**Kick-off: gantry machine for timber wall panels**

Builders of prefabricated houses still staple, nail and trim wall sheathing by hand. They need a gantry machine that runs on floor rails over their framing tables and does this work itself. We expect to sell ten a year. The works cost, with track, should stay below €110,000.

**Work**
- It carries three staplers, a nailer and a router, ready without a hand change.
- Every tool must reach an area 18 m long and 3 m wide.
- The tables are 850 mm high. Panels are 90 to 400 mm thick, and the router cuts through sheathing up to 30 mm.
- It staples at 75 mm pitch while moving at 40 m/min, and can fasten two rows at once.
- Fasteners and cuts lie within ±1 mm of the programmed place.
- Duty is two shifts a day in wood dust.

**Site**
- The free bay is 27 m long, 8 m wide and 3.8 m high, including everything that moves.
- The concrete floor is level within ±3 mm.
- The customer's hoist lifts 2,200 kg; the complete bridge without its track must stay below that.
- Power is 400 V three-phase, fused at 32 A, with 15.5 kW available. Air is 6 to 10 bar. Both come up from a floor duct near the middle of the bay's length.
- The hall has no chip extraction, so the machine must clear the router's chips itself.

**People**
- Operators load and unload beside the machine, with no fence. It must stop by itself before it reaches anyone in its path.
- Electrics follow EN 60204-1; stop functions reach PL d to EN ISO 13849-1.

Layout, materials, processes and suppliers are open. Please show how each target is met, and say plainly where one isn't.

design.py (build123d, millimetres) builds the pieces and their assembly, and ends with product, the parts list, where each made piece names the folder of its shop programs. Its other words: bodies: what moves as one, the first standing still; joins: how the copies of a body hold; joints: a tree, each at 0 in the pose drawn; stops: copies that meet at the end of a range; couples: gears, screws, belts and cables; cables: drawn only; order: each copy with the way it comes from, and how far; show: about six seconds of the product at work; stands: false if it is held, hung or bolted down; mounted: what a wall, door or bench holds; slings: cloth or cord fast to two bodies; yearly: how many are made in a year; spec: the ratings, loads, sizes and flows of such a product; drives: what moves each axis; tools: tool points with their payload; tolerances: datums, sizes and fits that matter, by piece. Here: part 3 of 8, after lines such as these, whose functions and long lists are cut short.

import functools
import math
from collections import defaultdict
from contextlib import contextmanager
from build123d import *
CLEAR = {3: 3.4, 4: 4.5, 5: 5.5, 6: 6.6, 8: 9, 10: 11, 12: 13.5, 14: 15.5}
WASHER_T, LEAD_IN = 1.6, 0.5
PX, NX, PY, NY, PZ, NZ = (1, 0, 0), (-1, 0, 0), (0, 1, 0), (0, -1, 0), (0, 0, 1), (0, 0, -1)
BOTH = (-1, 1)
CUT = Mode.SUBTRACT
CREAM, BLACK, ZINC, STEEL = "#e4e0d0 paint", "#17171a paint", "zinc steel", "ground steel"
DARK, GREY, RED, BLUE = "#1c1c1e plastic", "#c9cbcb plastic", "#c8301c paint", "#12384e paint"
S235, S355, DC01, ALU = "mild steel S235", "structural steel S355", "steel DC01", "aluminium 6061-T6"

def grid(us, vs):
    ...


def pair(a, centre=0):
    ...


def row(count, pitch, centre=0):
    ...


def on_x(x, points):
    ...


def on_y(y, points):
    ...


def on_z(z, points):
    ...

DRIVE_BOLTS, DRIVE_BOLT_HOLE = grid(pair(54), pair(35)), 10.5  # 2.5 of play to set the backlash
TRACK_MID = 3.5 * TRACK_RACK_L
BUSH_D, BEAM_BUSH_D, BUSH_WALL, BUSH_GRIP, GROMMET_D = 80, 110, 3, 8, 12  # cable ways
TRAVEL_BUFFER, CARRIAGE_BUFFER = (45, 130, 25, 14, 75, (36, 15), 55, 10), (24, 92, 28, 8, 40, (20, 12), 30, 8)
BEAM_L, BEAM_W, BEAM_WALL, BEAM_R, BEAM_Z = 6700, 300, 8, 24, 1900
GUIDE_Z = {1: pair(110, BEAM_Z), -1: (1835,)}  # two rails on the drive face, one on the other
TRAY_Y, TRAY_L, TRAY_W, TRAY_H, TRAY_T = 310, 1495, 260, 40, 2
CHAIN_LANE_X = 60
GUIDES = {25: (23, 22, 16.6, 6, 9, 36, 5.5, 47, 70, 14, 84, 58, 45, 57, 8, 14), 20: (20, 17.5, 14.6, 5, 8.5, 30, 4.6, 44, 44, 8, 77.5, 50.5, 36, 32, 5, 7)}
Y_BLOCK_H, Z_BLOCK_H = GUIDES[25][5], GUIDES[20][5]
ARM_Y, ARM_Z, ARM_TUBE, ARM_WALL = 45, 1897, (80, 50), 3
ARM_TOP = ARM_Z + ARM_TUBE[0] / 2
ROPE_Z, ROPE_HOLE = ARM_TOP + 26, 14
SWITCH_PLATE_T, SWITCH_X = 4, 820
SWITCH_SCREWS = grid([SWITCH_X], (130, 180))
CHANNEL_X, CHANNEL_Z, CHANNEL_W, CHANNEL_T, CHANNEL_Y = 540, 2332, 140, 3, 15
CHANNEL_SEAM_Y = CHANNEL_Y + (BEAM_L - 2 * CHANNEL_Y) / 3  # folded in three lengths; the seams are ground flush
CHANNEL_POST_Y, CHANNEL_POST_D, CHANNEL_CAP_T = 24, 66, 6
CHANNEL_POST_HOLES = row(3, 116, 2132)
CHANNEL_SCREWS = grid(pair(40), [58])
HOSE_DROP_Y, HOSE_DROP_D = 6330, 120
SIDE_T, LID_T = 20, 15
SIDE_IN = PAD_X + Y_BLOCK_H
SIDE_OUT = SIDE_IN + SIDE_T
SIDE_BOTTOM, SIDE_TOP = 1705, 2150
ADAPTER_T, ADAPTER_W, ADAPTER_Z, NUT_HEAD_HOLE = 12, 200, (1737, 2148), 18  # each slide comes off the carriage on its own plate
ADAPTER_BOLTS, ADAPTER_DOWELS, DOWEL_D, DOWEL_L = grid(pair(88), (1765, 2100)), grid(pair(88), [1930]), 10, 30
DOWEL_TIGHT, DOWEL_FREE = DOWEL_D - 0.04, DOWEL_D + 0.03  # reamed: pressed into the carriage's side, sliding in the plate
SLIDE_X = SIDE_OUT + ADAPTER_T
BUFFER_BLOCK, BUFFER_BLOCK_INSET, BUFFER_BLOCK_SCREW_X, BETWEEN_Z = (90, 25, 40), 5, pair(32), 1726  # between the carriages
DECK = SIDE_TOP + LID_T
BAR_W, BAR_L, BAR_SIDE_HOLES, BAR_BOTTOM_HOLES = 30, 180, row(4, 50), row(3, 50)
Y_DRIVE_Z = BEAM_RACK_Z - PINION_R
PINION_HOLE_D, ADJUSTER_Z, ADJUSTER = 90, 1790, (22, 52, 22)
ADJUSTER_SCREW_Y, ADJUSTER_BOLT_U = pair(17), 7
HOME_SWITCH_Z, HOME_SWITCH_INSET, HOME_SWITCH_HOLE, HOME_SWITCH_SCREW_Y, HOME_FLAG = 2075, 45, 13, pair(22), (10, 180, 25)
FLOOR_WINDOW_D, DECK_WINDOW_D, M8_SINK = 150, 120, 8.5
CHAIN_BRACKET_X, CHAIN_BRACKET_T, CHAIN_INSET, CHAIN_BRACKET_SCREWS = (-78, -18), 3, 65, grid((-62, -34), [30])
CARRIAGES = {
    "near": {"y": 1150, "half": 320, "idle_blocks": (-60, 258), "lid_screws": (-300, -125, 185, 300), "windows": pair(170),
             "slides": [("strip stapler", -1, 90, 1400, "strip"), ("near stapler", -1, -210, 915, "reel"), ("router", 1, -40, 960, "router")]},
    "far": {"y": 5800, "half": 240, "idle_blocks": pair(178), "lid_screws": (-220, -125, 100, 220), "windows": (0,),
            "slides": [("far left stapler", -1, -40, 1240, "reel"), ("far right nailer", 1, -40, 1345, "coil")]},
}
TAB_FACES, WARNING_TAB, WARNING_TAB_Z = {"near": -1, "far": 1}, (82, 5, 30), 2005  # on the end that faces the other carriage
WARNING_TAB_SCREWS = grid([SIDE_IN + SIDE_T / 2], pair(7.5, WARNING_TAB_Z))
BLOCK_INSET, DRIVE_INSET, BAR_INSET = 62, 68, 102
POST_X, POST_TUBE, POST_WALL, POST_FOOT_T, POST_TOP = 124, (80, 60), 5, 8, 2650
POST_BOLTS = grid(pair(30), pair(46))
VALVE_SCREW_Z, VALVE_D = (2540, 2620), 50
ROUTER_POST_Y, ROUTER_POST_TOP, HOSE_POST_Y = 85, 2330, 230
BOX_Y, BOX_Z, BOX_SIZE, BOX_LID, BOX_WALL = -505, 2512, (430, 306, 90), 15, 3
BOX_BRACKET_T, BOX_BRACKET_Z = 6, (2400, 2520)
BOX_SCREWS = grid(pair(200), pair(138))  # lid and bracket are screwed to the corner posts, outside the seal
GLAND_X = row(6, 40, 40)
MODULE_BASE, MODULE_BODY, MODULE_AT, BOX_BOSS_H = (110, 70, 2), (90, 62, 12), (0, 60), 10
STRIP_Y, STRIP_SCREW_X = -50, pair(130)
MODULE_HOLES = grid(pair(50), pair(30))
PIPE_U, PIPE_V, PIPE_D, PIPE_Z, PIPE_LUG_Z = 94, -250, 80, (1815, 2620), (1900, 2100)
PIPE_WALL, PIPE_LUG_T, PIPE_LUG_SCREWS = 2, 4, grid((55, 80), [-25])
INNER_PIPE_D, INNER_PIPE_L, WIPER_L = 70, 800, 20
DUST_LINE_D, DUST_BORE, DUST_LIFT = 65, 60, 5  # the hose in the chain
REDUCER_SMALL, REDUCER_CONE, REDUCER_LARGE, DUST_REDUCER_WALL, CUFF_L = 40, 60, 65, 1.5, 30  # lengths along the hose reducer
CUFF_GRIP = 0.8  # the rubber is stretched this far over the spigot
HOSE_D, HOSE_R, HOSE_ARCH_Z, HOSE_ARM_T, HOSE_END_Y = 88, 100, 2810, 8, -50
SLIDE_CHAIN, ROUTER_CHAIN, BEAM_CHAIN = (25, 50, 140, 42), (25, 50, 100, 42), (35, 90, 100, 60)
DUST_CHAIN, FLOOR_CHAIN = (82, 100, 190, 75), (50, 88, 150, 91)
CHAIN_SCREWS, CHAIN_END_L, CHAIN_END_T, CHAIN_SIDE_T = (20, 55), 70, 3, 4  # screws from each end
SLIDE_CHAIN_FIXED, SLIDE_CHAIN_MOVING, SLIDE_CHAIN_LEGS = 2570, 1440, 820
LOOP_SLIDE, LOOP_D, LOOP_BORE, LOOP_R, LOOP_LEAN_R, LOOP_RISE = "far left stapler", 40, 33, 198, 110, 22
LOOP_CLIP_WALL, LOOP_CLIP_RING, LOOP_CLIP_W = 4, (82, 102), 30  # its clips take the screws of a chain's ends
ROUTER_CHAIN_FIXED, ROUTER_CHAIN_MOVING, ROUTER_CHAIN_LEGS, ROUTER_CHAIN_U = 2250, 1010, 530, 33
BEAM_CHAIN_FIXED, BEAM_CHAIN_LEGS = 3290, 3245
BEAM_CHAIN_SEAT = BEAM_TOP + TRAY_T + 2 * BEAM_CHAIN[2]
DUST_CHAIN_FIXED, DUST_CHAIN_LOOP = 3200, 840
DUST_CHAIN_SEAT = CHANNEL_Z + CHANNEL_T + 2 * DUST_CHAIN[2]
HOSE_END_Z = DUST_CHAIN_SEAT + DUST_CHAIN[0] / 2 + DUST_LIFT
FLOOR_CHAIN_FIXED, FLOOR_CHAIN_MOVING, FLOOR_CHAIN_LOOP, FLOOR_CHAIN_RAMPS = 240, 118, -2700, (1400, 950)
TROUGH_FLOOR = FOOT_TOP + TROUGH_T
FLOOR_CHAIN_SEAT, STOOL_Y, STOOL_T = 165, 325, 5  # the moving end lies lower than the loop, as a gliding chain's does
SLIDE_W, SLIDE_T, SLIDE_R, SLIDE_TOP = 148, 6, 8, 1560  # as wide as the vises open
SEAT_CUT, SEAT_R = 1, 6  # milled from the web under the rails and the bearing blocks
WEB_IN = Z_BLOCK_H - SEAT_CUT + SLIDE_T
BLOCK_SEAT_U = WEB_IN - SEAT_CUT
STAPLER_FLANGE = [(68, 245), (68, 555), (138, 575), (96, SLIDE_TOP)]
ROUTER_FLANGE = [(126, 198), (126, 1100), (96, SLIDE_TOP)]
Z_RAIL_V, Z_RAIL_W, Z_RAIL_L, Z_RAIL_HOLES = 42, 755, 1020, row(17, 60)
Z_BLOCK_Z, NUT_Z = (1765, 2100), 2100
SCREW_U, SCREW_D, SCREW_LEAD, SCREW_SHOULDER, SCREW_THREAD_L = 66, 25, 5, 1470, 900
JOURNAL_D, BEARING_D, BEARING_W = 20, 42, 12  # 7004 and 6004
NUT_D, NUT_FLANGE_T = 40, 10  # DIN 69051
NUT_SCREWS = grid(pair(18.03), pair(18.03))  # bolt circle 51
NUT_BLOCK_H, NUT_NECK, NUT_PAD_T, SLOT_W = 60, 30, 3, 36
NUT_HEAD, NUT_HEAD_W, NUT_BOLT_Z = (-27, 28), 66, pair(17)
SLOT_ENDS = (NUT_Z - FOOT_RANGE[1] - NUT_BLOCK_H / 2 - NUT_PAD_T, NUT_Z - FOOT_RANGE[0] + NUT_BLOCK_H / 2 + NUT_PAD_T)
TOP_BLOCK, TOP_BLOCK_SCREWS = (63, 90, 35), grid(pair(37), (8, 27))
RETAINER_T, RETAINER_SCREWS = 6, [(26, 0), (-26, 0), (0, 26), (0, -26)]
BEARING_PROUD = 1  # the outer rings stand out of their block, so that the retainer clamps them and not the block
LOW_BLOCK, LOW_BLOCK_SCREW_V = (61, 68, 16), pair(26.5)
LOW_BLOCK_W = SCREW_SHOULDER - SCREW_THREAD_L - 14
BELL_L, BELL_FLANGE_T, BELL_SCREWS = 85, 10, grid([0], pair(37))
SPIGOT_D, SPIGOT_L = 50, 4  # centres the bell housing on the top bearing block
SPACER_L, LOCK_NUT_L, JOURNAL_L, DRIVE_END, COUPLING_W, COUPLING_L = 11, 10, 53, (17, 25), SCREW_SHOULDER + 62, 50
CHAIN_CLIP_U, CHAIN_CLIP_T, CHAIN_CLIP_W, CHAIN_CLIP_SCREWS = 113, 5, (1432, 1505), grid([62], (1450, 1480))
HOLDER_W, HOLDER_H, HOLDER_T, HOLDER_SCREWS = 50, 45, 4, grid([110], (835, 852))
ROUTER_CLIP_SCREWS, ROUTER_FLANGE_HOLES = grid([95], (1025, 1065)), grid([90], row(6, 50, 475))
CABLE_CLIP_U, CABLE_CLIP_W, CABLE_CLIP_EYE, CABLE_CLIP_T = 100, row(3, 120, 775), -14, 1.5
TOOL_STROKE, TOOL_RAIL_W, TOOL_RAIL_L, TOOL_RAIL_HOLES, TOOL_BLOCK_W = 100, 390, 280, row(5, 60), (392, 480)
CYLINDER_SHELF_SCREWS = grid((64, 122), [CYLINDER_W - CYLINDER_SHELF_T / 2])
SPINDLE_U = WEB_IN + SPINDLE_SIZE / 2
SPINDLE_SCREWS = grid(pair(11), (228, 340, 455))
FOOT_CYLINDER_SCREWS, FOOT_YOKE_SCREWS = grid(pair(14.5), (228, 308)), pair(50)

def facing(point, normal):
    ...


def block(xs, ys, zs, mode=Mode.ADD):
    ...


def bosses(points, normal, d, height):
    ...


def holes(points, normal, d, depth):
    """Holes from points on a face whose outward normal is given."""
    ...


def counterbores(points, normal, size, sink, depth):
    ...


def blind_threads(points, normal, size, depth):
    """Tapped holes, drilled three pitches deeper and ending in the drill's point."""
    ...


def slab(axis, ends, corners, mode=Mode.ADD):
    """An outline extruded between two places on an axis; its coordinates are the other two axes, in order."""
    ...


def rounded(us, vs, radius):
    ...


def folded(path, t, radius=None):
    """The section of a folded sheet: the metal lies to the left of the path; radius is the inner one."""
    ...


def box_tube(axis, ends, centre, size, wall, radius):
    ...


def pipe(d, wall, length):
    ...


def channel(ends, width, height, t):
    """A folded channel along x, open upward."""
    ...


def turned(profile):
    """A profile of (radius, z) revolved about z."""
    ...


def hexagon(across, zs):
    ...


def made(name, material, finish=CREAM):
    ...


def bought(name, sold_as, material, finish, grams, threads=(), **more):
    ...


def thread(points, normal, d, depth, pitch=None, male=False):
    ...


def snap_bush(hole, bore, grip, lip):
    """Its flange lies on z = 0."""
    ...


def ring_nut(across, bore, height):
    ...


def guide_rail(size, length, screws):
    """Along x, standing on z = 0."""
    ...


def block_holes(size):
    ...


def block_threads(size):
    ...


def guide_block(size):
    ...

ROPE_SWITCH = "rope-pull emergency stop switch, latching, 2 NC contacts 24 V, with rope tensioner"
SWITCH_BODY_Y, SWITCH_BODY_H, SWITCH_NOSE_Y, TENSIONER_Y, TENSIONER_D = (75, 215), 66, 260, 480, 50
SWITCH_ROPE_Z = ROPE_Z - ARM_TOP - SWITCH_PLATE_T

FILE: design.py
@bought("Rope switch", ROPE_SWITCH, "zinc", "#e0a810 paint", 620, thread(on_z(0, SWITCH_SCREWS), NZ, 5, 12))
def make_rope_switch():
    with BuildPart() as part:
        slab("z", (0, SWITCH_BODY_H), rounded(pair(24, SWITCH_X), SWITCH_BODY_Y, 6))
        with Locations((SWITCH_X, 120, SWITCH_BODY_H + 10)):
            Sphere(20)  # reset knob
        bosses([(SWITCH_X, SWITCH_BODY_Y[1], SWITCH_ROPE_Z)], PY, 34, SWITCH_NOSE_Y - SWITCH_BODY_Y[1])
        holes(on_z(0, SWITCH_SCREWS), NZ, 5, 12)
    return part.part


@bought("Rope tensioner", ROPE_SWITCH, "stainless steel 304", ZINC, 140)
def make_rope_tensioner():
    """Winds the rope until the switch stands in its middle position. Eye and hook are one rod"""
    with BuildPart() as part:
        bosses([(SWITCH_X, SWITCH_NOSE_Y, SWITCH_ROPE_Z)], PY, 6, TENSIONER_Y - SWITCH_NOSE_Y)
        bosses([(SWITCH_X - 4, SWITCH_NOSE_Y + 90, SWITCH_ROPE_Z)], PX, 26, 8)
        holes([(SWITCH_X + 4, SWITCH_NOSE_Y + 90, SWITCH_ROPE_Z)], PX, 14, 8)
        bosses([(SWITCH_X - 11, TENSIONER_Y, SWITCH_ROPE_Z)], PX, TENSIONER_D, 22)
    return part.part


@bought("Rope eye", "eye bolt M6 x 10, eye 20", "steel", ZINC, 45, thread([(0, 0, 0)], PZ, 6, 10, male=True))
def make_rope_eye():
    with BuildPart() as part:
        turned([(0, -10), (3, -10), (3, 0), (10, 0), (10, 5), (6, 12), (0, 12)])
        with Locations((0, 0, ROPE_Z - ARM_TOP)):
            Torus(14, 4, rotation=(90, 0, 0))
    return part.part


CHANNEL_POST_T = 4


@made("Channel post", S235)
def make_channel_post():
    half, back = CHANNEL_W / 2, CHANNEL_POST_Y + CHANNEL_POST_D
    with BuildPart() as part:
        slab("z", (ARM_TOP, CHANNEL_Z - CHANNEL_CAP_T), folded([(-half, back), (-half, CHANNEL_POST_Y), (half, CHANNEL_POST_Y), (half, back)], CHANNEL_POST_T))
        holes(on_y(CHANNEL_POST_Y, grid([0], CHANNEL_POST_HOLES)), NY, 50, CHANNEL_POST_T)
        holes([(half, ARM_Y, ROPE_Z)], PX, GROMMET_D, CHANNEL_W)
    return part.part


@bought("Rope grommet", "cable grommet for a 12 hole in sheet of 4, bore 5", "rubber", "black rubber", 1)
def make_rope_grommet():
    """Keeps the rope off the edges of the far post"""
    return snap_bush(GROMMET_D, 5.2, CHANNEL_POST_T, 2)


@made("Channel post cap", S235)
def make_channel_post_cap():
    with BuildPart() as part:
        slab("z", (-CHANNEL_CAP_T, 0), rounded(pair(CHANNEL_W / 2), (CHANNEL_POST_Y, CHANNEL_POST_Y + CHANNEL_POST_D), 8))
        holes(on_z(0, CHANNEL_SCREWS), PZ, 6, CHANNEL_CAP_T)
    return part.part


DUST_CHAIN_SCREWS = grid([0], [DUST_CHAIN_FIXED - s for s in CHAIN_SCREWS])


def hose_channel(ends, *hole_groups):
    with BuildPart() as part:
        channel(ends, CHANNEL_W, CHANNEL_W, CHANNEL_T)
        for places, d in hole_groups:
            holes([(along, across, CHANNEL_T) for across, along in places], PZ, d, CHANNEL_T)
    return part.part


@made("Near hose channel", S235)
def make_near_hose_channel():
    return hose_channel((CHANNEL_Y, CHANNEL_SEAM_Y), (CHANNEL_SCREWS, CLEAR[6]))


@made("Middle hose channel", S235)
def make_middle_hose_channel():
    return hose_channel((CHANNEL_SEAM_Y, BEAM_L - CHANNEL_SEAM_Y), (DUST_CHAIN_SCREWS, CLEAR[5]))


@made("Far hose channel", S235)
def make_far_hose_channel():
    return hose_channel((CHANNEL_Y, CHANNEL_SEAM_Y), (CHANNEL_SCREWS, CLEAR[6]), ([(0, BEAM_L - HOSE_DROP_Y)], HOSE_DROP_D))


# ================================================================ energy chains
def level(x):
    return 0


def chain_ends(size, legs, seats, sag=level):
    """Leg, height of the seat and inward sense of the fixed and the moving end. A seat lies on the outer (1) or inner (-1) side."""
    half, radius = size[0] / 2, size[2]
    return [(leg, side * (radius + seat * half) - sag(leg) * (side > 0), -side * seat) for leg, seat, side in zip(legs, seats, BOTH)]


def energy_chain(size, legs, seats, sag=level):
    """Bent about the y axis. Both runs point to +x, the fixed one below; sag gives how far the upper one has sunk."""
    (height, width, radius, pitch), (fixed, moving) = size, legs
    half, arc, last = height / 2, math.pi * radius, radius - sag(moving)

    def centre(s):
        turn = min(max((s - fixed) / radius, 0), math.pi)
        return Vector(max(fixed - s, s - fixed - arc, 0) - radius * math.sin(turn), -radius * math.cos(turn) - sag(s - fixed - arc))

    span = fixed + arc + moving - 2 * CHAIN_END_L
    links = round(span / pitch)
    pins = [centre(CHAIN_END_L + span * k / links) for k in range(links + 1)]
    outward = [Vector(a.Y - b.Y, b.X - a.X).normalized() for a, b in zip(pins, pins[1:])]
    edges, bars = {}, []
    for side in BOTH:
        edge = [Vector(fixed, -radius - side * half), Vector(fixed - CHAIN_END_L + 5, -radius - side * half)]
        for a, b, before, out in zip(pins, pins[1:], outward[:1] + outward, outward):
            ends = [a + (b - a) * share + out * (side * half) for share in (0.25, 0.75)]
            edge += [a + (before + out).normalized() * (0.6 * side * half), *ends]
            bars.append([*ends, *[p - out * (side * CHAIN_END_T) for p in ends[::-1]]])
        edges[side] = edge + [pins[-1] + outward[-1] * (0.6 * side * half), Vector(moving - CHAIN_END_L + 5, last + side * half), Vector(moving, last + side * half)]
    with BuildPart() as part:
        for end, seat, inward in chain_ends(size, legs, seats, sag):
            block((end - CHAIN_END_L + 5, end), pair(width / 2), (seat, seat + inward * CHAIN_END_T))
            holes([(end - s, 0, seat) for s in CHAIN_SCREWS], (0, 0, -inward), CLEAR[5], CHAIN_END_T)
        band, inside = edges[1] + edges[-1][::-1], width / 2 - CHAIN_SIDE_T
        prisms = [(band, inside, CHAIN_SIDE_T), (band, -width / 2, CHAIN_SIDE_T)] + [(bar, -inside, 2 * inside) for bar in bars]
        add([Solid.extrude(Face(Wire.make_polygon([(p.X, y, p.Y) for p in corners])), (0, length, 0)) for corners, y, length in prisms])
    return part.part


def chain(name, size, legs, grams_a_metre):
    length = sum(legs) + math.pi * size[2]
    sold_as = f"energy chain {size[0]} x {size[1]}, R{size[2]}, {length:.0f} long, with end brackets and strain-relief combs, for the {name.lower().removesuffix(' chain')}"
    return bought(name, sold_as, "PA6-GF30", DARK, round(grams_a_metre * length / 1000))

def beam_chain_legs(carriage):
    """Fixed and moving run, for a chain seen from its own end of the beam."""
    spec = CARRIAGES[carriage]
    moving_end = min(spec["y"], BEAM_L - spec["y"]) - spec["half"] + CHAIN_INSET
    loop = (BEAM_CHAIN_FIXED + moving_end - BEAM_CHAIN_LEGS) / 2
    return BEAM_CHAIN_FIXED - loop, moving_end - loop


SLIDES = {slide[0]: slide for spec in CARRIAGES.values() for slide in spec["slides"]}


def slide_chain_legs(slide):
    fixed, moving, both = (ROUTER_CHAIN_FIXED, ROUTER_CHAIN_MOVING, ROUTER_CHAIN_LEGS) if slide == "router" else (SLIDE_CHAIN_FIXED, SLIDE_CHAIN_MOVING, SLIDE_CHAIN_LEGS)
    moving += SLIDES[slide][3]
    loop = (fixed + moving + both) / 2
    return loop - fixed, loop - moving


FLOOR_CHAIN_LEGS = (TRACK_MID + FLOOR_CHAIN_FIXED - FLOOR_CHAIN_LOOP, FLOOR_CHAIN_MOVING - FLOOR_CHAIN_LOOP)
DUST_CHAIN_LEGS = (DUST_CHAIN_FIXED - DUST_CHAIN_LOOP, CARRIAGES["near"]["y"] + HOSE_END_Y - DUST_CHAIN_LOOP)
LYING, STAPLER_SEATS, ROUTER_SEATS = (1, -1), (-1, -1), (-1, 1)


def floor_chain_sag(x):
    """The upper run comes down from the loop, glides on the lower one, and climbs to the moving end."""
    (height, _, radius, _), (down, up) = FLOOR_CHAIN, FLOOR_CHAIN_RAMPS
    falling, rising = (min(max(share, 0), 1) for share in (x / down, 1 + (x + 2 * CHAIN_END_L - FLOOR_CHAIN_LEGS[1]) / up))
    gliding, seated = 2 * radius - height - 1, TROUGH_FLOOR + 2 * radius - FLOOR_CHAIN_SEAT
    return gliding * falling**2 * (3 - 2 * falling) - (gliding - seated) * rising**2 * (3 - 2 * rising)


@chain("Floor chain", FLOOR_CHAIN, FLOOR_CHAIN_LEGS, 1200)
def make_floor_chain():
    """The upper run glides on the lower one, and past the fixed end on the glide strips, between the walls of the trough."""
    return energy_chain(FLOOR_CHAIN, FLOOR_CHAIN_LEGS, LYING, floor_chain_sag)


@chain("Dust hose chain", DUST_CHAIN, DUST_CHAIN_LEGS, 2300)
def make_dust_hose_chain():
    return energy_chain(DUST_CHAIN, DUST_CHAIN_LEGS, LYING)


@chain("Near carriage chain", BEAM_CHAIN, beam_chain_legs("near"), 900)
def make_near_carriage_chain():
    return energy_chain(BEAM_CHAIN, beam_chain_legs("near"), LYING)


@chain("Far carriage chain", BEAM_CHAIN, beam_chain_legs("far"), 900)
def make_far_carriage_chain():
    return energy_chain(BEAM_CHAIN, beam_chain_legs("far"), LYING)


@chain("Router chain", ROUTER_CHAIN, slide_chain_legs("router"), 450)
def make_router_chain():
    return energy_chain(ROUTER_CHAIN, slide_chain_legs("router"), ROUTER_SEATS)


@chain("Strip stapler chain", SLIDE_CHAIN, slide_chain_legs("strip stapler"), 450)
def make_strip_stapler_chain():
    return energy_chain(SLIDE_CHAIN, slide_chain_legs("strip stapler"), STAPLER_SEATS)


@chain("Near stapler chain", SLIDE_CHAIN, slide_chain_legs("near stapler"), 450)
def make_near_stapler_chain():
    return energy_chain(SLIDE_CHAIN, slide_chain_legs("near stapler"), STAPLER_SEATS)


@chain("Far right nailer chain", SLIDE_CHAIN, slide_chain_legs("far right nailer"), 450)
def make_far_right_nailer_chain():
    return energy_chain(SLIDE_CHAIN, slide_chain_legs("far right nailer"), STAPLER_SEATS)


# the loop of conduit: x out from the slide plate, z up from the floor
LOOP_CLIP_R = LOOP_D / 2 + LOOP_CLIP_WALL
LOOP_SEATS = ((POST_X - POST_TUBE[0] / 2 - SLIDE_X, SLIDE_CHAIN_FIXED), (CHAIN_CLIP_U, SLIDES[LOOP_SLIDE][3] + SLIDE_CHAIN_MOVING))
LOOP_START, LOOP_END = ((u + side * LOOP_CLIP_R, z + LOOP_CLIP_RING[0]) for side, (u, z) in zip(BOTH, LOOP_SEATS))
LOOP_LEAN = math.acos((LOOP_END[0] - LOOP_R - LOOP_START[0] + LOOP_LEAN_R) / (LOOP_R + LOOP_LEAN_R))
LOOP_BEND_Z = SLIDE_CHAIN_FIXED + LOOP_CLIP_RING[1] + LOOP_RISE
LOOP_CENTRE = (LOOP_END[0] - LOOP_R, LOOP_BEND_Z + (LOOP_R + LOOP_LEAN_R) * math.sin(LOOP_LEAN))


@bought("Conduit loop", "flexible polyurethane conduit 40, bore 33, for constant flexing, 1.1 m", "TPU", DARK, 480)
def make_conduit_loop():
    (u, z), (start, low), (end, high) = LOOP_CENTRE, LOOP_START, LOOP_END
    turn = (u - LOOP_R * math.cos(LOOP_LEAN), 0, z - LOOP_R * math.sin(LOOP_LEAN))
    with BuildPart() as part:
        with BuildLine() as way:
            Line((start, 0, low), (start, 0, LOOP_BEND_Z))
            TangentArc((start, 0, LOOP_BEND_Z), turn, tangent=PZ)
            ThreePointArc(turn, (u, 0, z + LOOP_R), (end, 0, z))
            Line((end, 0, z), (end, 0, high))
        with BuildSketch(Plane(origin=(start, 0, low))):
            Circle(LOOP_D / 2)
            Circle(LOOP_BORE / 2, mode=CUT)
        sweep(path=way.wire())
    return part.part


@bought("Conduit clip", "conduit clip 40 with a screw foot, polyamide", "PA6", "#deded8 plastic", 35)
def make_conduit_clip():
    """Its foot lies on x = 0."""
    low, high = LOOP_CLIP_RING
    with BuildPart() as part:
        slab("x", (0, CHAIN_END_T), rounded(pair(LOOP_CLIP_W / 2), (5, high), 4))
        bosses([(LOOP_CLIP_R, 0, low)], PZ, 2 * LOOP_CLIP_R - 1, high - low)
        holes([(LOOP_CLIP_R, 0, high)], PZ, LOOP_D, high - low)
        holes(on_x(CHAIN_END_T, grid([0], CHAIN_SCREWS)), PX, CLEAR[5], CHAIN_END_T)
    return part.part


# ================================================================ carriages
BLACK_ALU = "#151517 paint"
FLOOR_Z, BAR_X, BAR_Z, LID_SCREW_X = SIDE_BOTTOM - LID_T, SIDE_IN - BAR_W / 2, SIDE_BOTTOM + BAR_W / 2, SIDE_IN + SIDE_T / 2
PIPE_Y = SLIDES["router"][2] + PIPE_V
PIPE_X = SLIDE_X + PIPE_U


def y_blocks(spec, side):
    return grid(pair(spec["half"] - BLOCK_INSET) if side > 0 else spec["idle_blocks"], GUIDE_Z[side])


def y_block_bolts(spec, side):
    return [(y + dy, z + dz) for y, z in y_blocks(spec, side) for dy, dz in block_holes(25)]


Z_BLOCK_SCREWS = [(v + dv, z + dz) for v, z in grid(pair(Z_RAIL_V), Z_BLOCK_Z) for dz, dv in block_holes(20)]
NUT_BOLTS = grid([0], [NUT_Z + z for z in NUT_BOLT_Z])


def bar_screws(spec, along):
    return [y + dy for y in pair(spec["half"] - BAR_INSET) for dy in along]


def post_places(spec):
    """Piece, face of the beam and place along the carriage of each post."""
    posts = [("Router post", face, ROUTER_POST_Y) if tool == "router" else ("Chain post", face, y) for _, face, y, _, tool in spec["slides"]]
    return posts + [("Hose post", 1, HOSE_POST_Y)] * (spec is CARRIAGES["near"])


def chain_bracket_screws(spec):
    """For the chain that comes from the near end; the far carriage has them turned round."""
    return [(x, CHAIN_INSET - spec["half"] + y) for x, y in CHAIN_BRACKET_SCREWS]


PIPE_LUG_BOLTS = [(PIPE_Y + y, lug + z) for lug in PIPE_LUG_Z for y, z in PIPE_LUG_SCREWS]


def side_plate(carriage, side):
    spec, inner, outer, out = CARRIAGES[carriage], side * SIDE_IN, side * SIDE_OUT, (side, 0, 0)
    drive_y, switch_y = spec["half"] - DRIVE_INSET, spec["half"] - HOME_SWITCH_INSET
    with BuildPart() as part:
        block((inner, outer), pair(spec["half"]), (SIDE_BOTTOM, SIDE_TOP))
        holes(on_x(outer, y_block_bolts(spec, side)), out, CLEAR[8], SIDE_T)
        counterbores(on_x(outer, grid(bar_screws(spec, BAR_SIDE_HOLES), [BAR_Z])), out, 8, M8_SINK, SIDE_T)
        for y in [slide[2] for slide in spec["slides"] if slide[1] == side]:
            for places, d in ((ADAPTER_BOLTS, 8), (ADAPTER_DOWELS, DOWEL_TIGHT), (NUT_BOLTS, NUT_HEAD_HOLE)):
                holes(on_x(outer, [(y + v, z) for v, z in places]), out, d, SIDE_T)
        blind_threads(on_z(SIDE_TOP, grid([side * LID_SCREW_X], spec["lid_screws"])), PZ, 8, 16)
        if side > 0:
            holes([(outer, drive_y, Y_DRIVE_Z)], out, PINION_HOLE_D, SIDE_T)
            holes(on_x(outer, [(drive_y + y, Y_DRIVE_Z + z) for y, z in DRIVE_BOLTS]), out, 8, SIDE_T)
            holes(on_x(outer, grid([drive_y + y for y in ADJUSTER_SCREW_Y], [ADJUSTER_Z])), out, 6, SIDE_T)
            holes([(outer, switch_y, HOME_SWITCH_Z)], out, HOME_SWITCH_HOLE, SIDE_T)
            holes(on_x(outer, grid([switch_y + y for y in HOME_SWITCH_SCREW_Y], [HOME_SWITCH_Z])), out, 5, SIDE_T)
        if (carriage, side) == ("near", 1):
            holes(on_x(outer, PIPE_LUG_BOLTS), out, 8, SIDE_T)
        if side == TAB_FACES[carriage]:  # the far carriage's tab is the near one's, turned half round
            blind_threads([(side * x, -side * spec["half"], z) for x, z in WARNING_TAB_SCREWS], (0, -side, 0), 5, 12)
    return part.part


@made("Warning tab", S235, "#e0b414 paint")
def make_warning_tab():
    """Stands out beside the slide, where a hand could be caught between two carriages."""
    length, t, height = WARNING_TAB
    with BuildPart() as part:
        slab("y", (-t, 0), rounded((SIDE_IN, SIDE_IN + length), pair(height / 2, WARNING_TAB_Z), 6))
        holes(on_y(0, WARNING_TAB_SCREWS), PY, CLEAR[5], t)
    return part.part


@made("Near drive side", ALU, BLACK_ALU)
def make_near_drive_side():
    return side_plate("near", 1)


@made("Near idle side", ALU, BLACK_ALU)
def make_near_idle_side():
    return side_plate("near", -1)


@made("Far drive side", ALU, BLACK_ALU)
def make_far_drive_side():
    return side_plate("far", 1)


@made("Far idle side", ALU, BLACK_ALU)
def make_far_idle_side():
    return side_plate("far", -1)


@made("Slide plate", ALU, BLACK_ALU)
def make_slide_plate():
    """Carries a slide's four blocks and its nut. They are lined up on the bench, and the whole is bolted on from outside"""
    with BuildPart() as part:
        slab("x", (-ADAPTER_T, 0), rounded(pair(ADAPTER_W / 2), ADAPTER_Z, 8))
        counterbores(on_x(-ADAPTER_T, Z_BLOCK_SCREWS), NX, 5, 6, ADAPTER_T)
        for places, d in ((ADAPTER_BOLTS, CLEAR[8]), (ADAPTER_DOWELS, DOWEL_FREE), (NUT_BOLTS, CLEAR[10])):
            holes(on_x(0, places), PX, d, ADAPTER_T)
    return part.part


@bought("Dowel pin", "hardened dowel pin 10 m6 x 30, steel, ISO 8734", "bearing steel", STEEL, 18)
def make_dowel_pin():
    r = DOWEL_D / 2
    with BuildPart() as part:
        turned([(0, 0), (r - 0.5, 0), (r, 2), (r, DOWEL_L - 2), (r - 0.5, DOWEL_L), (0, DOWEL_L)])
    return part.part


def deck(carriage, turn):
    spec = CARRIAGES[carriage]
    with BuildPart() as part:
        block(pair(SIDE_OUT), pair(spec["half"]), (SIDE_TOP, DECK))
        holes([(0, 0, DECK)], PZ, DECK_WINDOW_D, LID_T)
        counterbores(on_z(DECK, grid(pair(LID_SCREW_X), spec["lid_screws"])), PZ, 8, M8_SINK, LID_T)
        holes(on_z(DECK, [(face * POST_X + dx, y + dy) for _, face, y in post_places(spec) for dx, dy in POST_BOLTS]), PZ, 8, LID_T)
        holes(on_z(DECK, [(turn * x, turn * y) for x, y in chain_bracket_screws(spec)]), PZ, 6, LID_T)
    return part.part


@made("Near deck", ALU, BLACK_ALU)
def make_near_deck():
    return deck("near", 1)


@made("Far deck", ALU, BLACK_ALU)
def make_far_deck():
    return deck("far", -1)


def buffer_block_y(carriage):
    """At the end that faces the other carriage."""
    return (CARRIAGES[carriage]["half"] - BUFFER_BLOCK_INSET - BUFFER_BLOCK[1] / 2) * (1 if carriage == "near" else -1)


def carriage_floor(carriage):
    spec = CARRIAGES[carriage]
    with BuildPart() as part:
        block(pair(SIDE_OUT), pair(spec["half"]), (FLOOR_Z, SIDE_BOTTOM))
        holes(on_z(FLOOR_Z, grid([0], spec["windows"])), NZ, FLOOR_WINDOW_D, LID_T)
        counterbores(on_z(FLOOR_Z, grid(pair(BAR_X), bar_screws(spec, BAR_BOTTOM_HOLES))), NZ, 8, M8_SINK, LID_T)
        counterbores(on_z(FLOOR_Z, grid(BUFFER_BLOCK_SCREW_X, [buffer_block_y(carriage)])), NZ, 8, M8_SINK, LID_T)
    return part.part


@made("Near carriage floor", ALU, BLACK_ALU)
def make_near_carriage_floor():
    return carriage_floor("near")


@made("Far carriage floor", ALU, BLACK_ALU)
def make_far_carriage_floor():
    return carriage_floor("far")


def buffer_block(hole):
    """Stands on a carriage's floor, under the beam"""
    width, t, height = BUFFER_BLOCK
    with BuildPart() as part:
        block(pair(width / 2), pair(t / 2), (SIDE_BOTTOM, SIDE_BOTTOM + height))
        blind_threads(on_z(SIDE_BOTTOM, grid(BUFFER_BLOCK_SCREW_X, [0])), NZ, 8, 16)
        if hole:
            holes([(0, t / 2, BETWEEN_Z)], PY, hole, t)
    return part.part


@made("Buffer block", S235, BLACK)
def make_buffer_block():
    return buffer_block(CARRIAGE_BUFFER[0] + 1)


@made("Buffer striker", S235, BLACK)
def make_buffer_striker():
    return buffer_block(0)


@made("Corner bar", ALU, BLACK_ALU)
def make_corner_bar():
    half = BAR_W / 2
    with BuildPart() as part:
        block(pair(half), pair(BAR_L / 2), pair(half))
        holes(on_x(half, grid(BAR_SIDE_HOLES, [0])), PX, 8, BAR_W)
        holes(on_z(half, grid([0], BAR_BOTTOM_HOLES)), PZ, 8, BAR_W)
    return part.part


@made("Mesh adjuster", ALU, "anodised aluminium")
def make_mesh_adjuster():
    t, length, height = ADJUSTER
    with BuildPart() as part:
        block((0, t), pair(length / 2), pair(height / 2))
        holes(on_x(t, grid(ADJUSTER_SCREW_Y, [0])), PX, CLEAR[6], t)
        holes([(ADJUSTER_BOLT_U, 0, height / 2)], PZ, 6, height)
    return part.part


HOME_SWITCH_T = 28


@bought("Home switch", "inductive home and limit switch M12, range 6, PNP 24 V, in a mounting block", "aluminium", "#b9b6ab paint", 130)
def make_home_switch():
    with BuildPart() as part:
        slab("z", (0, HOME_SWITCH_T), rounded(pair(32), pair(15), 3))
        bosses([(0, 0, 0)], NZ, 12, SIDE_OUT - TRAY_W / 2 - HOME_FLAG[0] - 2)
        bosses([(0, 0, HOME_SWITCH_T)], PZ, 12, 14)
        holes(on_z(HOME_SWITCH_T, grid(HOME_SWITCH_SCREW_Y, [0])), PZ, CLEAR[5], HOME_SWITCH_T)
    return part.part


@made("Chain bracket", DC01, BLACK)
def make_chain_bracket():
    """The chain ends over y = 0."""
    t = CHAIN_BRACKET_T
    with BuildPart() as part:
        slab("x", CHAIN_BRACKET_X, folded([(-CHAIN_END_L, BEAM_CHAIN_SEAT - t), (0, BEAM_CHAIN_SEAT - t), (0, DECK), (50, DECK)], t))
        holes(on_z(BEAM_CHAIN_SEAT, grid([-CHAIN_LANE_X], [-s for s in CHAIN_SCREWS])), PZ, CLEAR[5], t)
        holes(on_z(DECK + t, CHAIN_BRACKET_SCREWS), PZ, CLEAR[6], t)
    return part.part


# posts: x points away from the beam
POST_HALF, POST_FOOT_Z, HOSE_ARM_Z = POST_TUBE[0] / 2, DECK + POST_FOOT_T, DUST_CHAIN_SEAT - HOSE_ARM_T


@made("Post foot", S235)
def make_post_foot():
    with BuildPart() as part:
        slab("z", (DECK, POST_FOOT_Z), rounded(pair(POST_HALF + 1), pair(58), 5))
        holes(on_z(POST_FOOT_Z, POST_BOLTS), PZ, CLEAR[8], POST_FOOT_T)
    return part.part


def post_tube(top):
    box_tube("z", (POST_FOOT_Z, top), (0, 0), POST_TUBE, POST_WALL, 2 * POST_WALL)


@made("Chain post", S235)
def make_chain_post():
    with BuildPart() as part:
        post_tube(POST_TOP)
        holes(on_x(-POST_HALF, grid([0], [SLIDE_CHAIN_FIXED + s for s in CHAIN_SCREWS])), NX, 5, POST_WALL)
        holes(on_x(-POST_HALF, grid(pair(14), BOX_BRACKET_Z)), NX, 5, POST_WALL)
        holes(on_x(POST_HALF, grid([0], VALVE_SCREW_Z)), PX, 5, POST_WALL)
    return part.part


@made("Router post", S235)
def make_router_post():
    with BuildPart() as part:
        post_tube(ROUTER_POST_TOP)
        holes(on_x(-POST_HALF, grid([0], [ROUTER_CHAIN_FIXED + s for s in CHAIN_SCREWS])), NX, 5, POST_WALL)
    return part.part


@made("Hose post", S235)
def make_hose_post():
    with BuildPart() as part:
        post_tube(HOSE_ARM_Z)
    return part.part


@bought("Tube plug", "ribbed end plug for tube 80 x 60 x 5", "LDPE", DARK, 22)
def make_tube_plug():
    with BuildPart() as part:
        slab("z", (0, 4), rounded(pair(POST_HALF), pair(POST_TUBE[1] / 2), 2 * POST_WALL))
        box_tube("z", (-12, 0), (0, 0), [size - 2 * POST_WALL for size in POST_TUBE], 2, POST_WALL)
    return part.part


VALVE_PLATE_T = 5


@bought("Valve island", "valve island 24 V, 5/2 and 3/2 solenoid valves 1 W, pressure regulator, G3/8", "aluminium", "#d9d9d6 paint", 700)
def make_valve_island():
    low, high = VALVE_SCREW_Z
    with BuildPart() as part:
        slab("x", (0, VALVE_PLATE_T), rounded(pair(55), (low - 12, high + 12), 4))
        block((VALVE_PLATE_T, 22), pair(55), (low + 10, high - 10))  # manifold
        for y in (-36, 0, 36):
            slab("z", (low + 12, high - 12), rounded((22, VALVE_D), pair(14, y), 3))
        bosses(on_z(low + 12, grid([36], pair(36))), NZ, 22, 16)  # push-in fittings
        holes(on_x(VALVE_PLATE_T, grid([0], VALVE_SCREW_Z)), PX, CLEAR[5], VALVE_PLATE_T)
    return part.part


# ================================================================ junction box: its back on z = 0, y up
BOX_X = POST_HALF - POST_X
BOX_POST_Y = SLIDES["near stapler"][2]
BOX_BRACKET_BOLTS = grid(pair(14, BOX_POST_Y), BOX_BRACKET_Z)
BOX_HALF = (BOX_SIZE[0] / 2, BOX_SIZE[1] / 2)
MODULE_SCREWS = [(MODULE_AT[0] + x, MODULE_AT[1] + y) for x, y in MODULE_HOLES]
STRIP_SCREWS = grid(STRIP_SCREW_X, [STRIP_Y])
BOSS_TOP, GLAND_D, GLAND_Z = BOX_WALL + BOX_BOSS_H, 16, 50
BOX = "polycarbonate junction box 430 x 306 x 105, IP65, with lid and brass inserts"


@made("Box bracket", S235)
def make_box_bracket():
    xs, (front, back), (low, high) = (BOX_X, BOX_X + BOX_BRACKET_T), pair(BOX_HALF[0], BOX_Y), pair(BOX_HALF[1], BOX_Z)
    post, throat = pair(POST_TUBE[1] / 2, BOX_POST_Y), BOX_Y + 60
    with BuildPart() as part:
        slab("x", xs, [(front, low, 10), (post[1], low, 10), (post[1], BOX_Z + 40, 10), (post[0] - 10, BOX_Z + 40, 10), (back, high, 10), (front, high, 10),
                       (front, high - 30, 10), (throat, BOX_Z + 35, 35), (throat, low + 42, 35), (front, low + 42, 10)])
        holes(on_x(xs[1], BOX_BRACKET_BOLTS + [(BOX_Y - x, BOX_Z + y) for x, y in BOX_SCREWS]), PX, CLEAR[5], BOX_BRACKET_T)
    return part.part


@bought("Junction box", BOX, "PC", "#dcdcd8 plastic", 1700, thread(on_z(BOX_SIZE[2], BOX_SCREWS), PZ, 5, 14) + thread(on_z(0, BOX_SCREWS), NZ, 5, 14) + thread(on_z(BOSS_TOP, MODULE_SCREWS), PZ, 3, 8)
        + thread(on_z(BOSS_TOP, STRIP_SCREWS), PZ, 4, 9) + thread(on_y(-BOX_HALF[1], grid(GLAND_X, [GLAND_Z])), NY, GLAND_D, BOX_WALL, 1.5))
def make_junction_box():
    (x, y), depth = BOX_HALF, BOX_SIZE[2]
    with BuildPart() as part:
        slab("z", (0, depth), rounded(pair(x), pair(y), 14))
        slab("z", (BOX_WALL, depth), rounded(pair(x - BOX_WALL), pair(y - BOX_WALL), 11), CUT)
        bosses(on_z(BOX_WALL, BOX_SCREWS), PZ, 26, depth - BOX_WALL)
        bosses(on_z(BOX_WALL, MODULE_SCREWS), PZ, 7, BOX_BOSS_H)
        bosses(on_z(BOX_WALL, STRIP_SCREWS), PZ, 12, BOX_BOSS_H)
        holes(on_z(depth, BOX_SCREWS), PZ, 5, 14)
        holes(on_z(BOSS_TOP, MODULE_SCREWS), PZ, 3, 8)
        holes(on_z(BOSS_TOP, STRIP_SCREWS), PZ, 4, 9)
        holes(on_z(0, BOX_SCREWS), NZ, 5, 14)
        holes(on_y(-y, grid(GLAND_X, [GLAND_Z])), NY, GLAND_D, BOX_WALL)
    return part.part


@bought("Junction box lid", "lid for the polycarbonate junction box 430 x 306, with its gasket", "PC", "#dcdcd8 plastic", 700)
def make_junction_box_lid():
    x, y = BOX_HALF
    with BuildPart() as part:
        slab("z", (0, BOX_LID), rounded(pair(x), pair(y), 14))
        fillet(part.edges().group_by(Axis.Z)[-1], 4)
        slab("z", (0, BOX_LID - BOX_WALL), rounded(pair(x - 30), pair(y - BOX_WALL), 11), CUT)
        counterbores(on_z(BOX_LID, BOX_SCREWS), PZ, 5, 5, BOX_LID)
    return part.part


@bought("Cable gland", "cable gland M16 x 1.5, polyamide, for cables of 4.5 to 10", "PA6", "#b9bbbd plastic", 8, thread([(0, 0, 0)], PZ, GLAND_D, 9, 1.5, male=True))
def make_cable_gland():
    with BuildPart() as part:
        turned([(0, -9), (GLAND_D / 2, -9), (GLAND_D / 2, 0), (9.5, 0), (9.5, 26, 4), (0, 26)])
        hexagon(22, (0, 5))
        hexagon(20, (10, 19))
        holes([(0, 0, 26)], PZ, 10, 35)
    return part.part


@bought("Terminal strip", "terminal strip 24 ways, 2.5 mm2, 500 V", "PA6", "#9a9a94 plastic", 190)
def make_terminal_strip():
    with BuildPart() as part:
        block(pair(138), pair(14), (0, 4))
        block(pair(120), pair(14), (4, 24))
        holes(on_z(24, grid(row(24, 10), pair(7))), PZ, 5, 6)
        holes(on_z(4, grid(STRIP_SCREW_X, [0])), PZ, CLEAR[4], 4)
    return part.part


@bought("Valve output module", "valve output module 24 V, 8 channels of 0.5 A, with spring terminals", "PA6", "#b4b6b4 plastic", 110)
def make_valve_output_module():
    """Switches the five valve coils of the near staplers and the router's foot"""
    with BuildPart() as part:
        for length, width, height in (MODULE_BASE, MODULE_BODY):
            slab("z", (0, height), rounded(pair(length / 2), pair(width / 2), 2))
        holes(on_z(MODULE_BASE[2], MODULE_HOLES), PZ, CLEAR[3], MODULE_BASE[2])
    return part.part


# ================================================================ dust pipe and hose
REDUCER_Y, HOSE_UPRIGHT_T = HOSE_END_Y + CUFF_L + 5, 8
HOSE_STUB_Y = REDUCER_Y + REDUCER_SMALL + REDUCER_CONE + HOSE_UPRIGHT_T + 2


@made("Dust pipe", S235)
def make_dust_pipe():
    with BuildPart() as part:
        pipe(PIPE_D, PIPE_WALL, PIPE_Z[1] - PIPE_Z[0])
    return part.part


@made("Pipe bracket", S235)
def make_pipe_bracket():
    """Its foot lies on x = 0; the pipe passes through y = 0."""
    out, t = PIPE_X - SIDE_OUT, PIPE_LUG_T
    reach = out + 52
    with BuildPart() as part:
        slab("y", (-52, 95), folded([(reach, 0), (0, 0), (0, -40)], t))
        slab("z", (-40, 0), [(0, -52), (0, -28), (20, -28), (out - 30, -52)], CUT)
        slab("z", (-40, 0), [(20, 95), (reach, 95), (reach, 30)], CUT)
        holes([(out, 0, 0)], PZ, PIPE_D + 0.2, t)
        holes(on_x(t, PIPE_LUG_SCREWS), PX, CLEAR[8], t)
    return part.part


HOSE_ARM_SCREWS = grid([CHANNEL_X], [HOSE_END_Y - s for s in CHAIN_SCREWS])


@made("Hose arm", S235)
def make_hose_arm():
    front, back, tip = HOSE_POST_Y - 35, HOSE_POST_Y + 35, CHANNEL_X + 55
    with BuildPart() as part:
        slab("z", (HOSE_ARM_Z, DUST_CHAIN_SEAT), [(POST_X - 45, front, 6), (370, front, 40), (CHANNEL_X - 60, HOSE_END_Y - CHAIN_END_L, 10), (tip, HOSE_END_Y - CHAIN_END_L, 10),
                                                  (tip, HOSE_STUB_Y + 4, 4), (CHANNEL_X - 55, HOSE_STUB_Y + 4), (420, back, 40), (POST_X - 45, back, 6)])
        holes(on_z(DUST_CHAIN_SEAT, HOSE_ARM_SCREWS), PZ, 5, HOSE_ARM_T)
    return part.part


@made("Hose upright", S235)
def make_hose_upright():
    low = DUST_CHAIN_SEAT - HOSE_END_Z
    with BuildPart() as part:
        slab("y", (-HOSE_UPRIGHT_T, 0), [(-52, low), (52, low), (52, 52, 40), (-52, 52, 40)])
        holes([(0, 0, 0)], PY, PIPE_D + 0.4, HOSE_UPRIGHT_T)
    return part.part


@bought("Hose cuff", "screw-on rubber cuff for a suction hose of bore 60, grips a spigot of 60", "rubber", "black rubber", 70)
def make_hose_cuff():
    """Joins the hose in the chain to the reducer"""
    spigot, hose = DUST_BORE / 2 - CUFF_GRIP, DUST_LINE_D / 2 + 0.1
    with BuildPart() as part:
        turned([(hose, -CUFF_L), (hose + 3, -CUFF_L), (hose + 3, 4), (spigot + 3, 8), (spigot + 3, CUFF_L), (spigot, CUFF_L), (spigot, 0), (hose, 0)])
    return part.part


@bought("Pipe wiper", "felt ring 70 x 76 x 20", "felt", "#8b8778 plastic", 5)
def make_pipe_wiper():
    """Seals the inner pipe where it slides in the dust pipe"""
    with BuildPart() as part:
        outside = PIPE_D - 2 * PIPE_WALL - 0.04
        pipe(outside, (outside - INNER_PIPE_D) / 2, WIPER_L)
    return part.part


@bought("Hose reducer", "concentric steel duct reducer 80 to 60, wall 1.5, plain ends", "steel", CREAM, 420)
def make_hose_reducer():
    """Leads the chips from the arched hose into the one in the chain, without a step"""
    small, large, cone_end = DUST_BORE / 2, PIPE_D / 2, REDUCER_SMALL + REDUCER_CONE
    side = [(small, 0), (small, REDUCER_SMALL), (large, cone_end), (large, cone_end + REDUCER_LARGE)]
    with BuildPart() as part:
        turned(side + [(r - DUST_REDUCER_WALL, z) for r, z in side[::-1]])
    return part.part


HOSE_WAY = [(PIPE_X, PIPE_Y, PIPE_Z[1] - 50), (PIPE_X, PIPE_Y, HOSE_ARCH_Z), (130, PIPE_Y + 100, HOSE_ARCH_Z), (130, 260, HOSE_ARCH_Z),
            (CHANNEL_X, 260, HOSE_END_Z), (CHANNEL_X, HOSE_STUB_Y + 5, HOSE_END_Z)]


@bought("Dust hose", "polyurethane suction hose, bore 80, wire spiral, 1.4 m", "TPU", "#dcd5b8 plastic", 750)
def make_dust_hose():
    """The spiral is left smooth"""
    with BuildPart() as part:
        with BuildLine() as way:
            FilletPolyline(*HOSE_WAY, radius=HOSE_R)
        with BuildSketch(Plane(origin=HOSE_WAY[0])):
            Circle(HOSE_D / 2)
            Circle(PIPE_D / 2, mode=CUT)
        sweep(path=way.wire())
    return part.part


@bought("Hose clip", "worm-drive hose clip 80 to 100", "stainless steel 304", ZINC, 30)
def make_hose_clip():
    with BuildPart() as part:
        pipe(HOSE_D + 1.6, 0.8, 12)
        block((HOSE_D / 2 + 0.2, HOSE_D / 2 + 11), pair(12), (0, 12))
    return part.part


# ================================================================ slides
SLIDE_HALF = SLIDE_W / 2
SLIDE_IN = SLIDE_HALF - SLIDE_T
Z_RAIL_SCREWS = grid(pair(Z_RAIL_V), [Z_RAIL_W + w for w in Z_RAIL_HOLES])
TOOL_RAIL_SCREWS = grid([0], [TOOL_RAIL_W + w for w in TOOL_RAIL_HOLES])
TOP_BLOCK_BOLTS = [(v, SCREW_SHOULDER + w) for v, w in TOP_BLOCK_SCREWS]
LOW_BLOCK_BOLTS = grid(LOW_BLOCK_SCREW_V, [LOW_BLOCK_W + LOW_BLOCK[2] / 2])
CABLE_CLIP_SCREWS = grid([CABLE_CLIP_U + CABLE_CLIP_EYE], CABLE_CLIP_W)


# seats in the web: across, and along the slide. The rails lie against both edges of theirs, the bearing blocks against the edge at -v
RAIL_SEAT = pair(Z_RAIL_V + GUIDES[20][0] / 2)
BLOCK_SEATS = [((-width / 2, width / 2 + 2), (w - SEAT_R - 2, w + height + SEAT_R + 2)) for (_, width, height), w in ((TOP_BLOCK, SCREW_SHOULDER), (LOW_BLOCK, LOW_BLOCK_W))]


def slide_blank(flange, flange_holes):
    """As it comes off the brake."""
    reach, bottom, back = max(u for u, _ in flange), flange[0][1], WEB_IN - SLIDE_T
    with BuildPart() as part:
        slab("z", (bottom, SLIDE_TOP), folded([(reach, SLIDE_HALF), (back, SLIDE_HALF), (back, -SLIDE_HALF), (reach, -SLIDE_HALF)], SLIDE_T, SLIDE_R))
        slab("y", pair(SLIDE_HALF), [*flange, (reach + 10, SLIDE_TOP), (reach + 10, bottom)], CUT)
        slab("x", (back, WEB_IN), rounded(pair(SLOT_W / 2), SLOT_ENDS, 2), CUT)
        if flange_holes:
            holes(on_y(SLIDE_HALF, flange_holes), PY, CLEAR[6], SLIDE_T)
    return part.part


def slide_channel(flange, flange_holes=()):
    with BuildPart() as part:
        add(slide_blank(flange, flange_holes))
        block((0, Z_BLOCK_H), RAIL_SEAT, (0, SLIDE_TOP), CUT)
        for vs, ws in BLOCK_SEATS:
            slab("x", (BLOCK_SEAT_U, WEB_IN), rounded(vs, ws, SEAT_R), CUT)
        holes(on_x(WEB_IN, Z_RAIL_SCREWS + LOW_BLOCK_BOLTS), PX, 5, SLIDE_T)
        holes(on_x(WEB_IN, TOP_BLOCK_BOLTS), PX, CLEAR[8], SLIDE_T)
    return part.part

@made("Stapler slide", S235)
def make_stapler_slide():
    with BuildPart() as part:
        add(slide_channel(STAPLER_FLANGE))
        holes(on_x(WEB_IN, TOOL_RAIL_SCREWS), PX, 5, SLIDE_T)
        holes(on_y(SLIDE_HALF, CHAIN_CLIP_SCREWS), PY, CLEAR[5], SLIDE_T)
        for side in BOTH:
            holes(on_y(side * SLIDE_HALF, HOLDER_SCREWS), (0, side, 0), CLEAR[5], SLIDE_T)
            holes(on_y(side * SLIDE_HALF, CYLINDER_SHELF_SCREWS), (0, side, 0), CLEAR[6], SLIDE_T)
    return part.part


@made("Router slide", S235)
def make_router_slide():
    with BuildPart() as part:
        add(slide_channel(ROUTER_FLANGE, ROUTER_FLANGE_HOLES))
        holes(on_x(WEB_IN, SPINDLE_SCREWS), PX, CLEAR[8], SLIDE_T)
        holes(on_y(SLIDE_HALF, ROUTER_CLIP_SCREWS + CABLE_CLIP_SCREWS), PY, 5, SLIDE_T)
        for side in BOTH:
            holes(on_y(side * SLIDE_HALF, [(SPINDLE_U + u, w) for u, w in FOOT_CYLINDER_SCREWS]), (0, side, 0), 5, SLIDE_T)
    return part.part


@bought("Slide rail", "profile rail size 20, 1020 long, holes every 60", "hardened shaft steel", "#4a4a4c steel", 2240)
def make_slide_rail():
    return guide_rail(20, Z_RAIL_L, Z_RAIL_HOLES)


@bought("Tool rail", "profile rail size 20, 280 long, holes every 60", "hardened shaft steel", STEEL, 620)
def make_tool_rail():
    return guide_rail(20, TOOL_RAIL_L, TOOL_RAIL_HOLES)


@bought("Slide guide block", "ball block for profile rail size 20, sealed, C 17 kN", "bearing steel", "#6f6f70 steel", 300, block_threads(20))
def make_slide_guide_block():
    return guide_block(20)


# the ball screw and what it passes through: origin on its axis
BALL_SCREW = "ball screw 25 x 5, rolled, 900 of thread, machined ends, with flanged nut"
NUT_L = 51


@bought("Ball screw", BALL_SCREW, "hardened shaft steel", "#9a9a9a steel", 3500, thread([(0, 0, JOURNAL_L)], PZ, JOURNAL_D, JOURNAL_L - 2 * BEARING_W - SPACER_L + 2, 1, male=True))
def make_ball_screw():
    r, journal, end, low = SCREW_D / 2, JOURNAL_D / 2, DRIVE_END[0] / 2, -SCREW_THREAD_L
    groove, top = low - BEARING_W, JOURNAL_L + DRIVE_END[1]
    with BuildPart() as part:
        turned([(0, low - 16), (journal - 0.5, low - 16), (journal, low - 15.5), (journal, groove - 1.3), (9.5, groove - 1.3), (9.5, groove), (journal, groove), (journal, low), (r, low),
                (r, 0), (journal, 0), (journal, JOURNAL_L), (end, JOURNAL_L), (end, top - 0.5), (end - 0.5, top), (0, top)])
    return part.part


@bought("Ball nut", BALL_SCREW, "bearing steel", STEEL, 380)
def make_ball_nut():
    with BuildPart() as part:
        turned([(0, NUT_FLANGE_T - NUT_L), (NUT_D / 2 - 1, NUT_FLANGE_T - NUT_L), (NUT_D / 2 - 0.02, NUT_FLANGE_T - NUT_L + 1), (NUT_D / 2 - 0.02, 0), (31, 0), (31, NUT_FLANGE_T), (0, NUT_FLANGE_T)])
        for side in BOTH:
            block((side * 24, side * 31), pair(31), (0, NUT_FLANGE_T), CUT)
        holes([(0, 0, NUT_FLANGE_T)], PZ, SCREW_D + 0.08, NUT_L)
        holes(on_z(NUT_FLANGE_T, NUT_SCREWS), PZ, CLEAR[6], NUT_FLANGE_T)
    return part.part


def lead_in(point, normal, d):
    with Locations(facing(point, normal)):
        Cone(d / 2, d / 2 + LEAD_IN, LEAD_IN, align=(Align.CENTER, Align.CENTER, Align.MAX), mode=CUT)


@made("Nut block", ALU, "anodised aluminium")
def make_nut_block():
    neck, half = NUT_NECK / 2, NUT_BLOCK_H / 2
    with BuildPart() as part:
        block(NUT_HEAD, pair(NUT_HEAD_W / 2), pair(half))
        block((-SCREW_U, NUT_HEAD[0]), pair(neck), pair(half))
        holes([(0, 0, half)], PZ, NUT_D, NUT_BLOCK_H)
        lead_in((0, 0, half), PZ, NUT_D)
        blind_threads(on_z(half, NUT_SCREWS), PZ, 6, 15)
        blind_threads(on_x(-SCREW_U, grid([0], NUT_BOLT_Z)), NX, 10, 21)
    return part.part


@bought("Stop pad", "self-adhesive rubber pad 20 x 28 x 3", "rubber", "black rubber", 2)
def make_stop_pad():
    with BuildPart() as part:
        block(pair(10), pair(14), (0, NUT_PAD_T))
    return part.part


BEARING_SHOULDER_D = 36


@made("Top bearing block", ALU, "anodised aluminium")
def make_top_bearing_block():
    depth, width, height = TOP_BLOCK
    back = BLOCK_SEAT_U - SCREW_U
    with BuildPart() as part:
        block((back, back + depth), pair(width / 2), (BEARING_PROUD, height))
        holes([(0, 0, height)], PZ, SPIGOT_D, SPIGOT_L + 1)
        lead_in((0, 0, height), PZ, SPIGOT_D)
        holes([(0, 0, 0)], NZ, BEARING_D, 2 * BEARING_W)
        holes([(0, 0, 0)], NZ, BEARING_SHOULDER_D, height)
        lead_in((0, 0, BEARING_PROUD), NZ, BEARING_D)
        blind_threads(on_z(BEARING_PROUD, RETAINER_SCREWS), NZ, 4, 12)
        blind_threads(on_z(height, BELL_SCREWS), PZ, 6, 12)
        blind_threads(on_x(back, TOP_BLOCK_SCREWS), NX, 8, 19)
    return part.part


@made("Bearing retainer", S235, ZINC)
def make_bearing_retainer():
    with BuildPart() as part:
        slab("z", (-RETAINER_T, 0), rounded(pair(30.5), pair(30.5), 16))
        holes([(0, 0, 0)], PZ, BEARING_SHOULDER_D, RETAINER_T)
        holes(on_z(0, RETAINER_SCREWS), PZ, CLEAR[4], RETAINER_T)
    return part.part


@made("Low bearing block", ALU, "anodised aluminium")
def make_low_bearing_block():
    depth, width, height = LOW_BLOCK
    back = BLOCK_SEAT_U - SCREW_U
    with BuildPart() as part:
        block((back, back + depth), pair(width / 2), (0, height))
        holes([(0, 0, height)], PZ, BEARING_D, height)
        lead_in((0, 0, height), PZ, BEARING_D)
        holes(on_x(back, grid(LOW_BLOCK_SCREW_V, [height / 2])), NX, CLEAR[5], depth)
    return part.part


def bearing_ring(seat, land, race):
    """The balls are drawn as a ridge on the inner ring"""
    with BuildPart() as part:
        turned([(seat / 2, 0), (land / 2, 0), (land / 2, 3), (race / 2, 5), (race / 2, BEARING_W - 5), (land / 2, BEARING_W - 3), (land / 2, BEARING_W), (seat / 2, BEARING_W)])
    return part.part


THRUST_BEARING, RADIAL_BEARING = "angular contact ball bearing 7004, 20 x 42 x 12, sealed, for paired mounting", "deep groove ball bearing 6004 2RS, 20 x 42 x 12"


@bought("Thrust bearing outer ring", THRUST_BEARING, "bearing steel 100Cr6", STEEL, 48)
def make_thrust_bearing_outer_ring():
    return bearing_ring(BEARING_D, 28.1, 34.1)


@bought("Thrust bearing inner ring", THRUST_BEARING, "bearing steel 100Cr6", STEEL, 20)
def make_thrust_bearing_inner_ring():
    return bearing_ring(JOURNAL_D, 28, 34)


@bought("Radial bearing outer ring", RADIAL_BEARING, "bearing steel 100Cr6", STEEL, 48)
def make_radial_bearing_outer_ring():
    return bearing_ring(BEARING_D, 27.1, 33.1)


@bought("Radial bearing inner ring", RADIAL_BEARING, "bearing steel 100Cr6", STEEL, 20)
def make_radial_bearing_inner_ring():
    return bearing_ring(JOURNAL_D, 27, 33)


@bought("Circlip", "retaining ring for a 20 shaft, 1.2 thick", "spring steel", "blackened steel", 1.3)
def make_circlip():
    with BuildPart() as part:
        pipe(24.2, 2.6, 1.2)
        block((0, 13), pair(1.5), (0, 1.2), CUT)
    return part.part


@bought("Bearing spacer", "ground spacer ring 20 x 28 x 11", "steel", STEEL, 26)
def make_bearing_spacer():
    with BuildPart() as part:
        pipe(28, 3.97, SPACER_L)
    return part.part


@bought("Screw lock nut", "precision lock nut M20x1, 30 across flats", "steel", "blackened steel", 36, thread([(0, 0, 0)], NZ, JOURNAL_D, LOCK_NUT_L, 1))
def make_screw_lock_nut():
    return ring_nut(30, JOURNAL_D, LOCK_NUT_L)


COUPLING_CLAMPS = [(13.5, -5, 8), (13.5, -5, COUPLING_L - 8)]
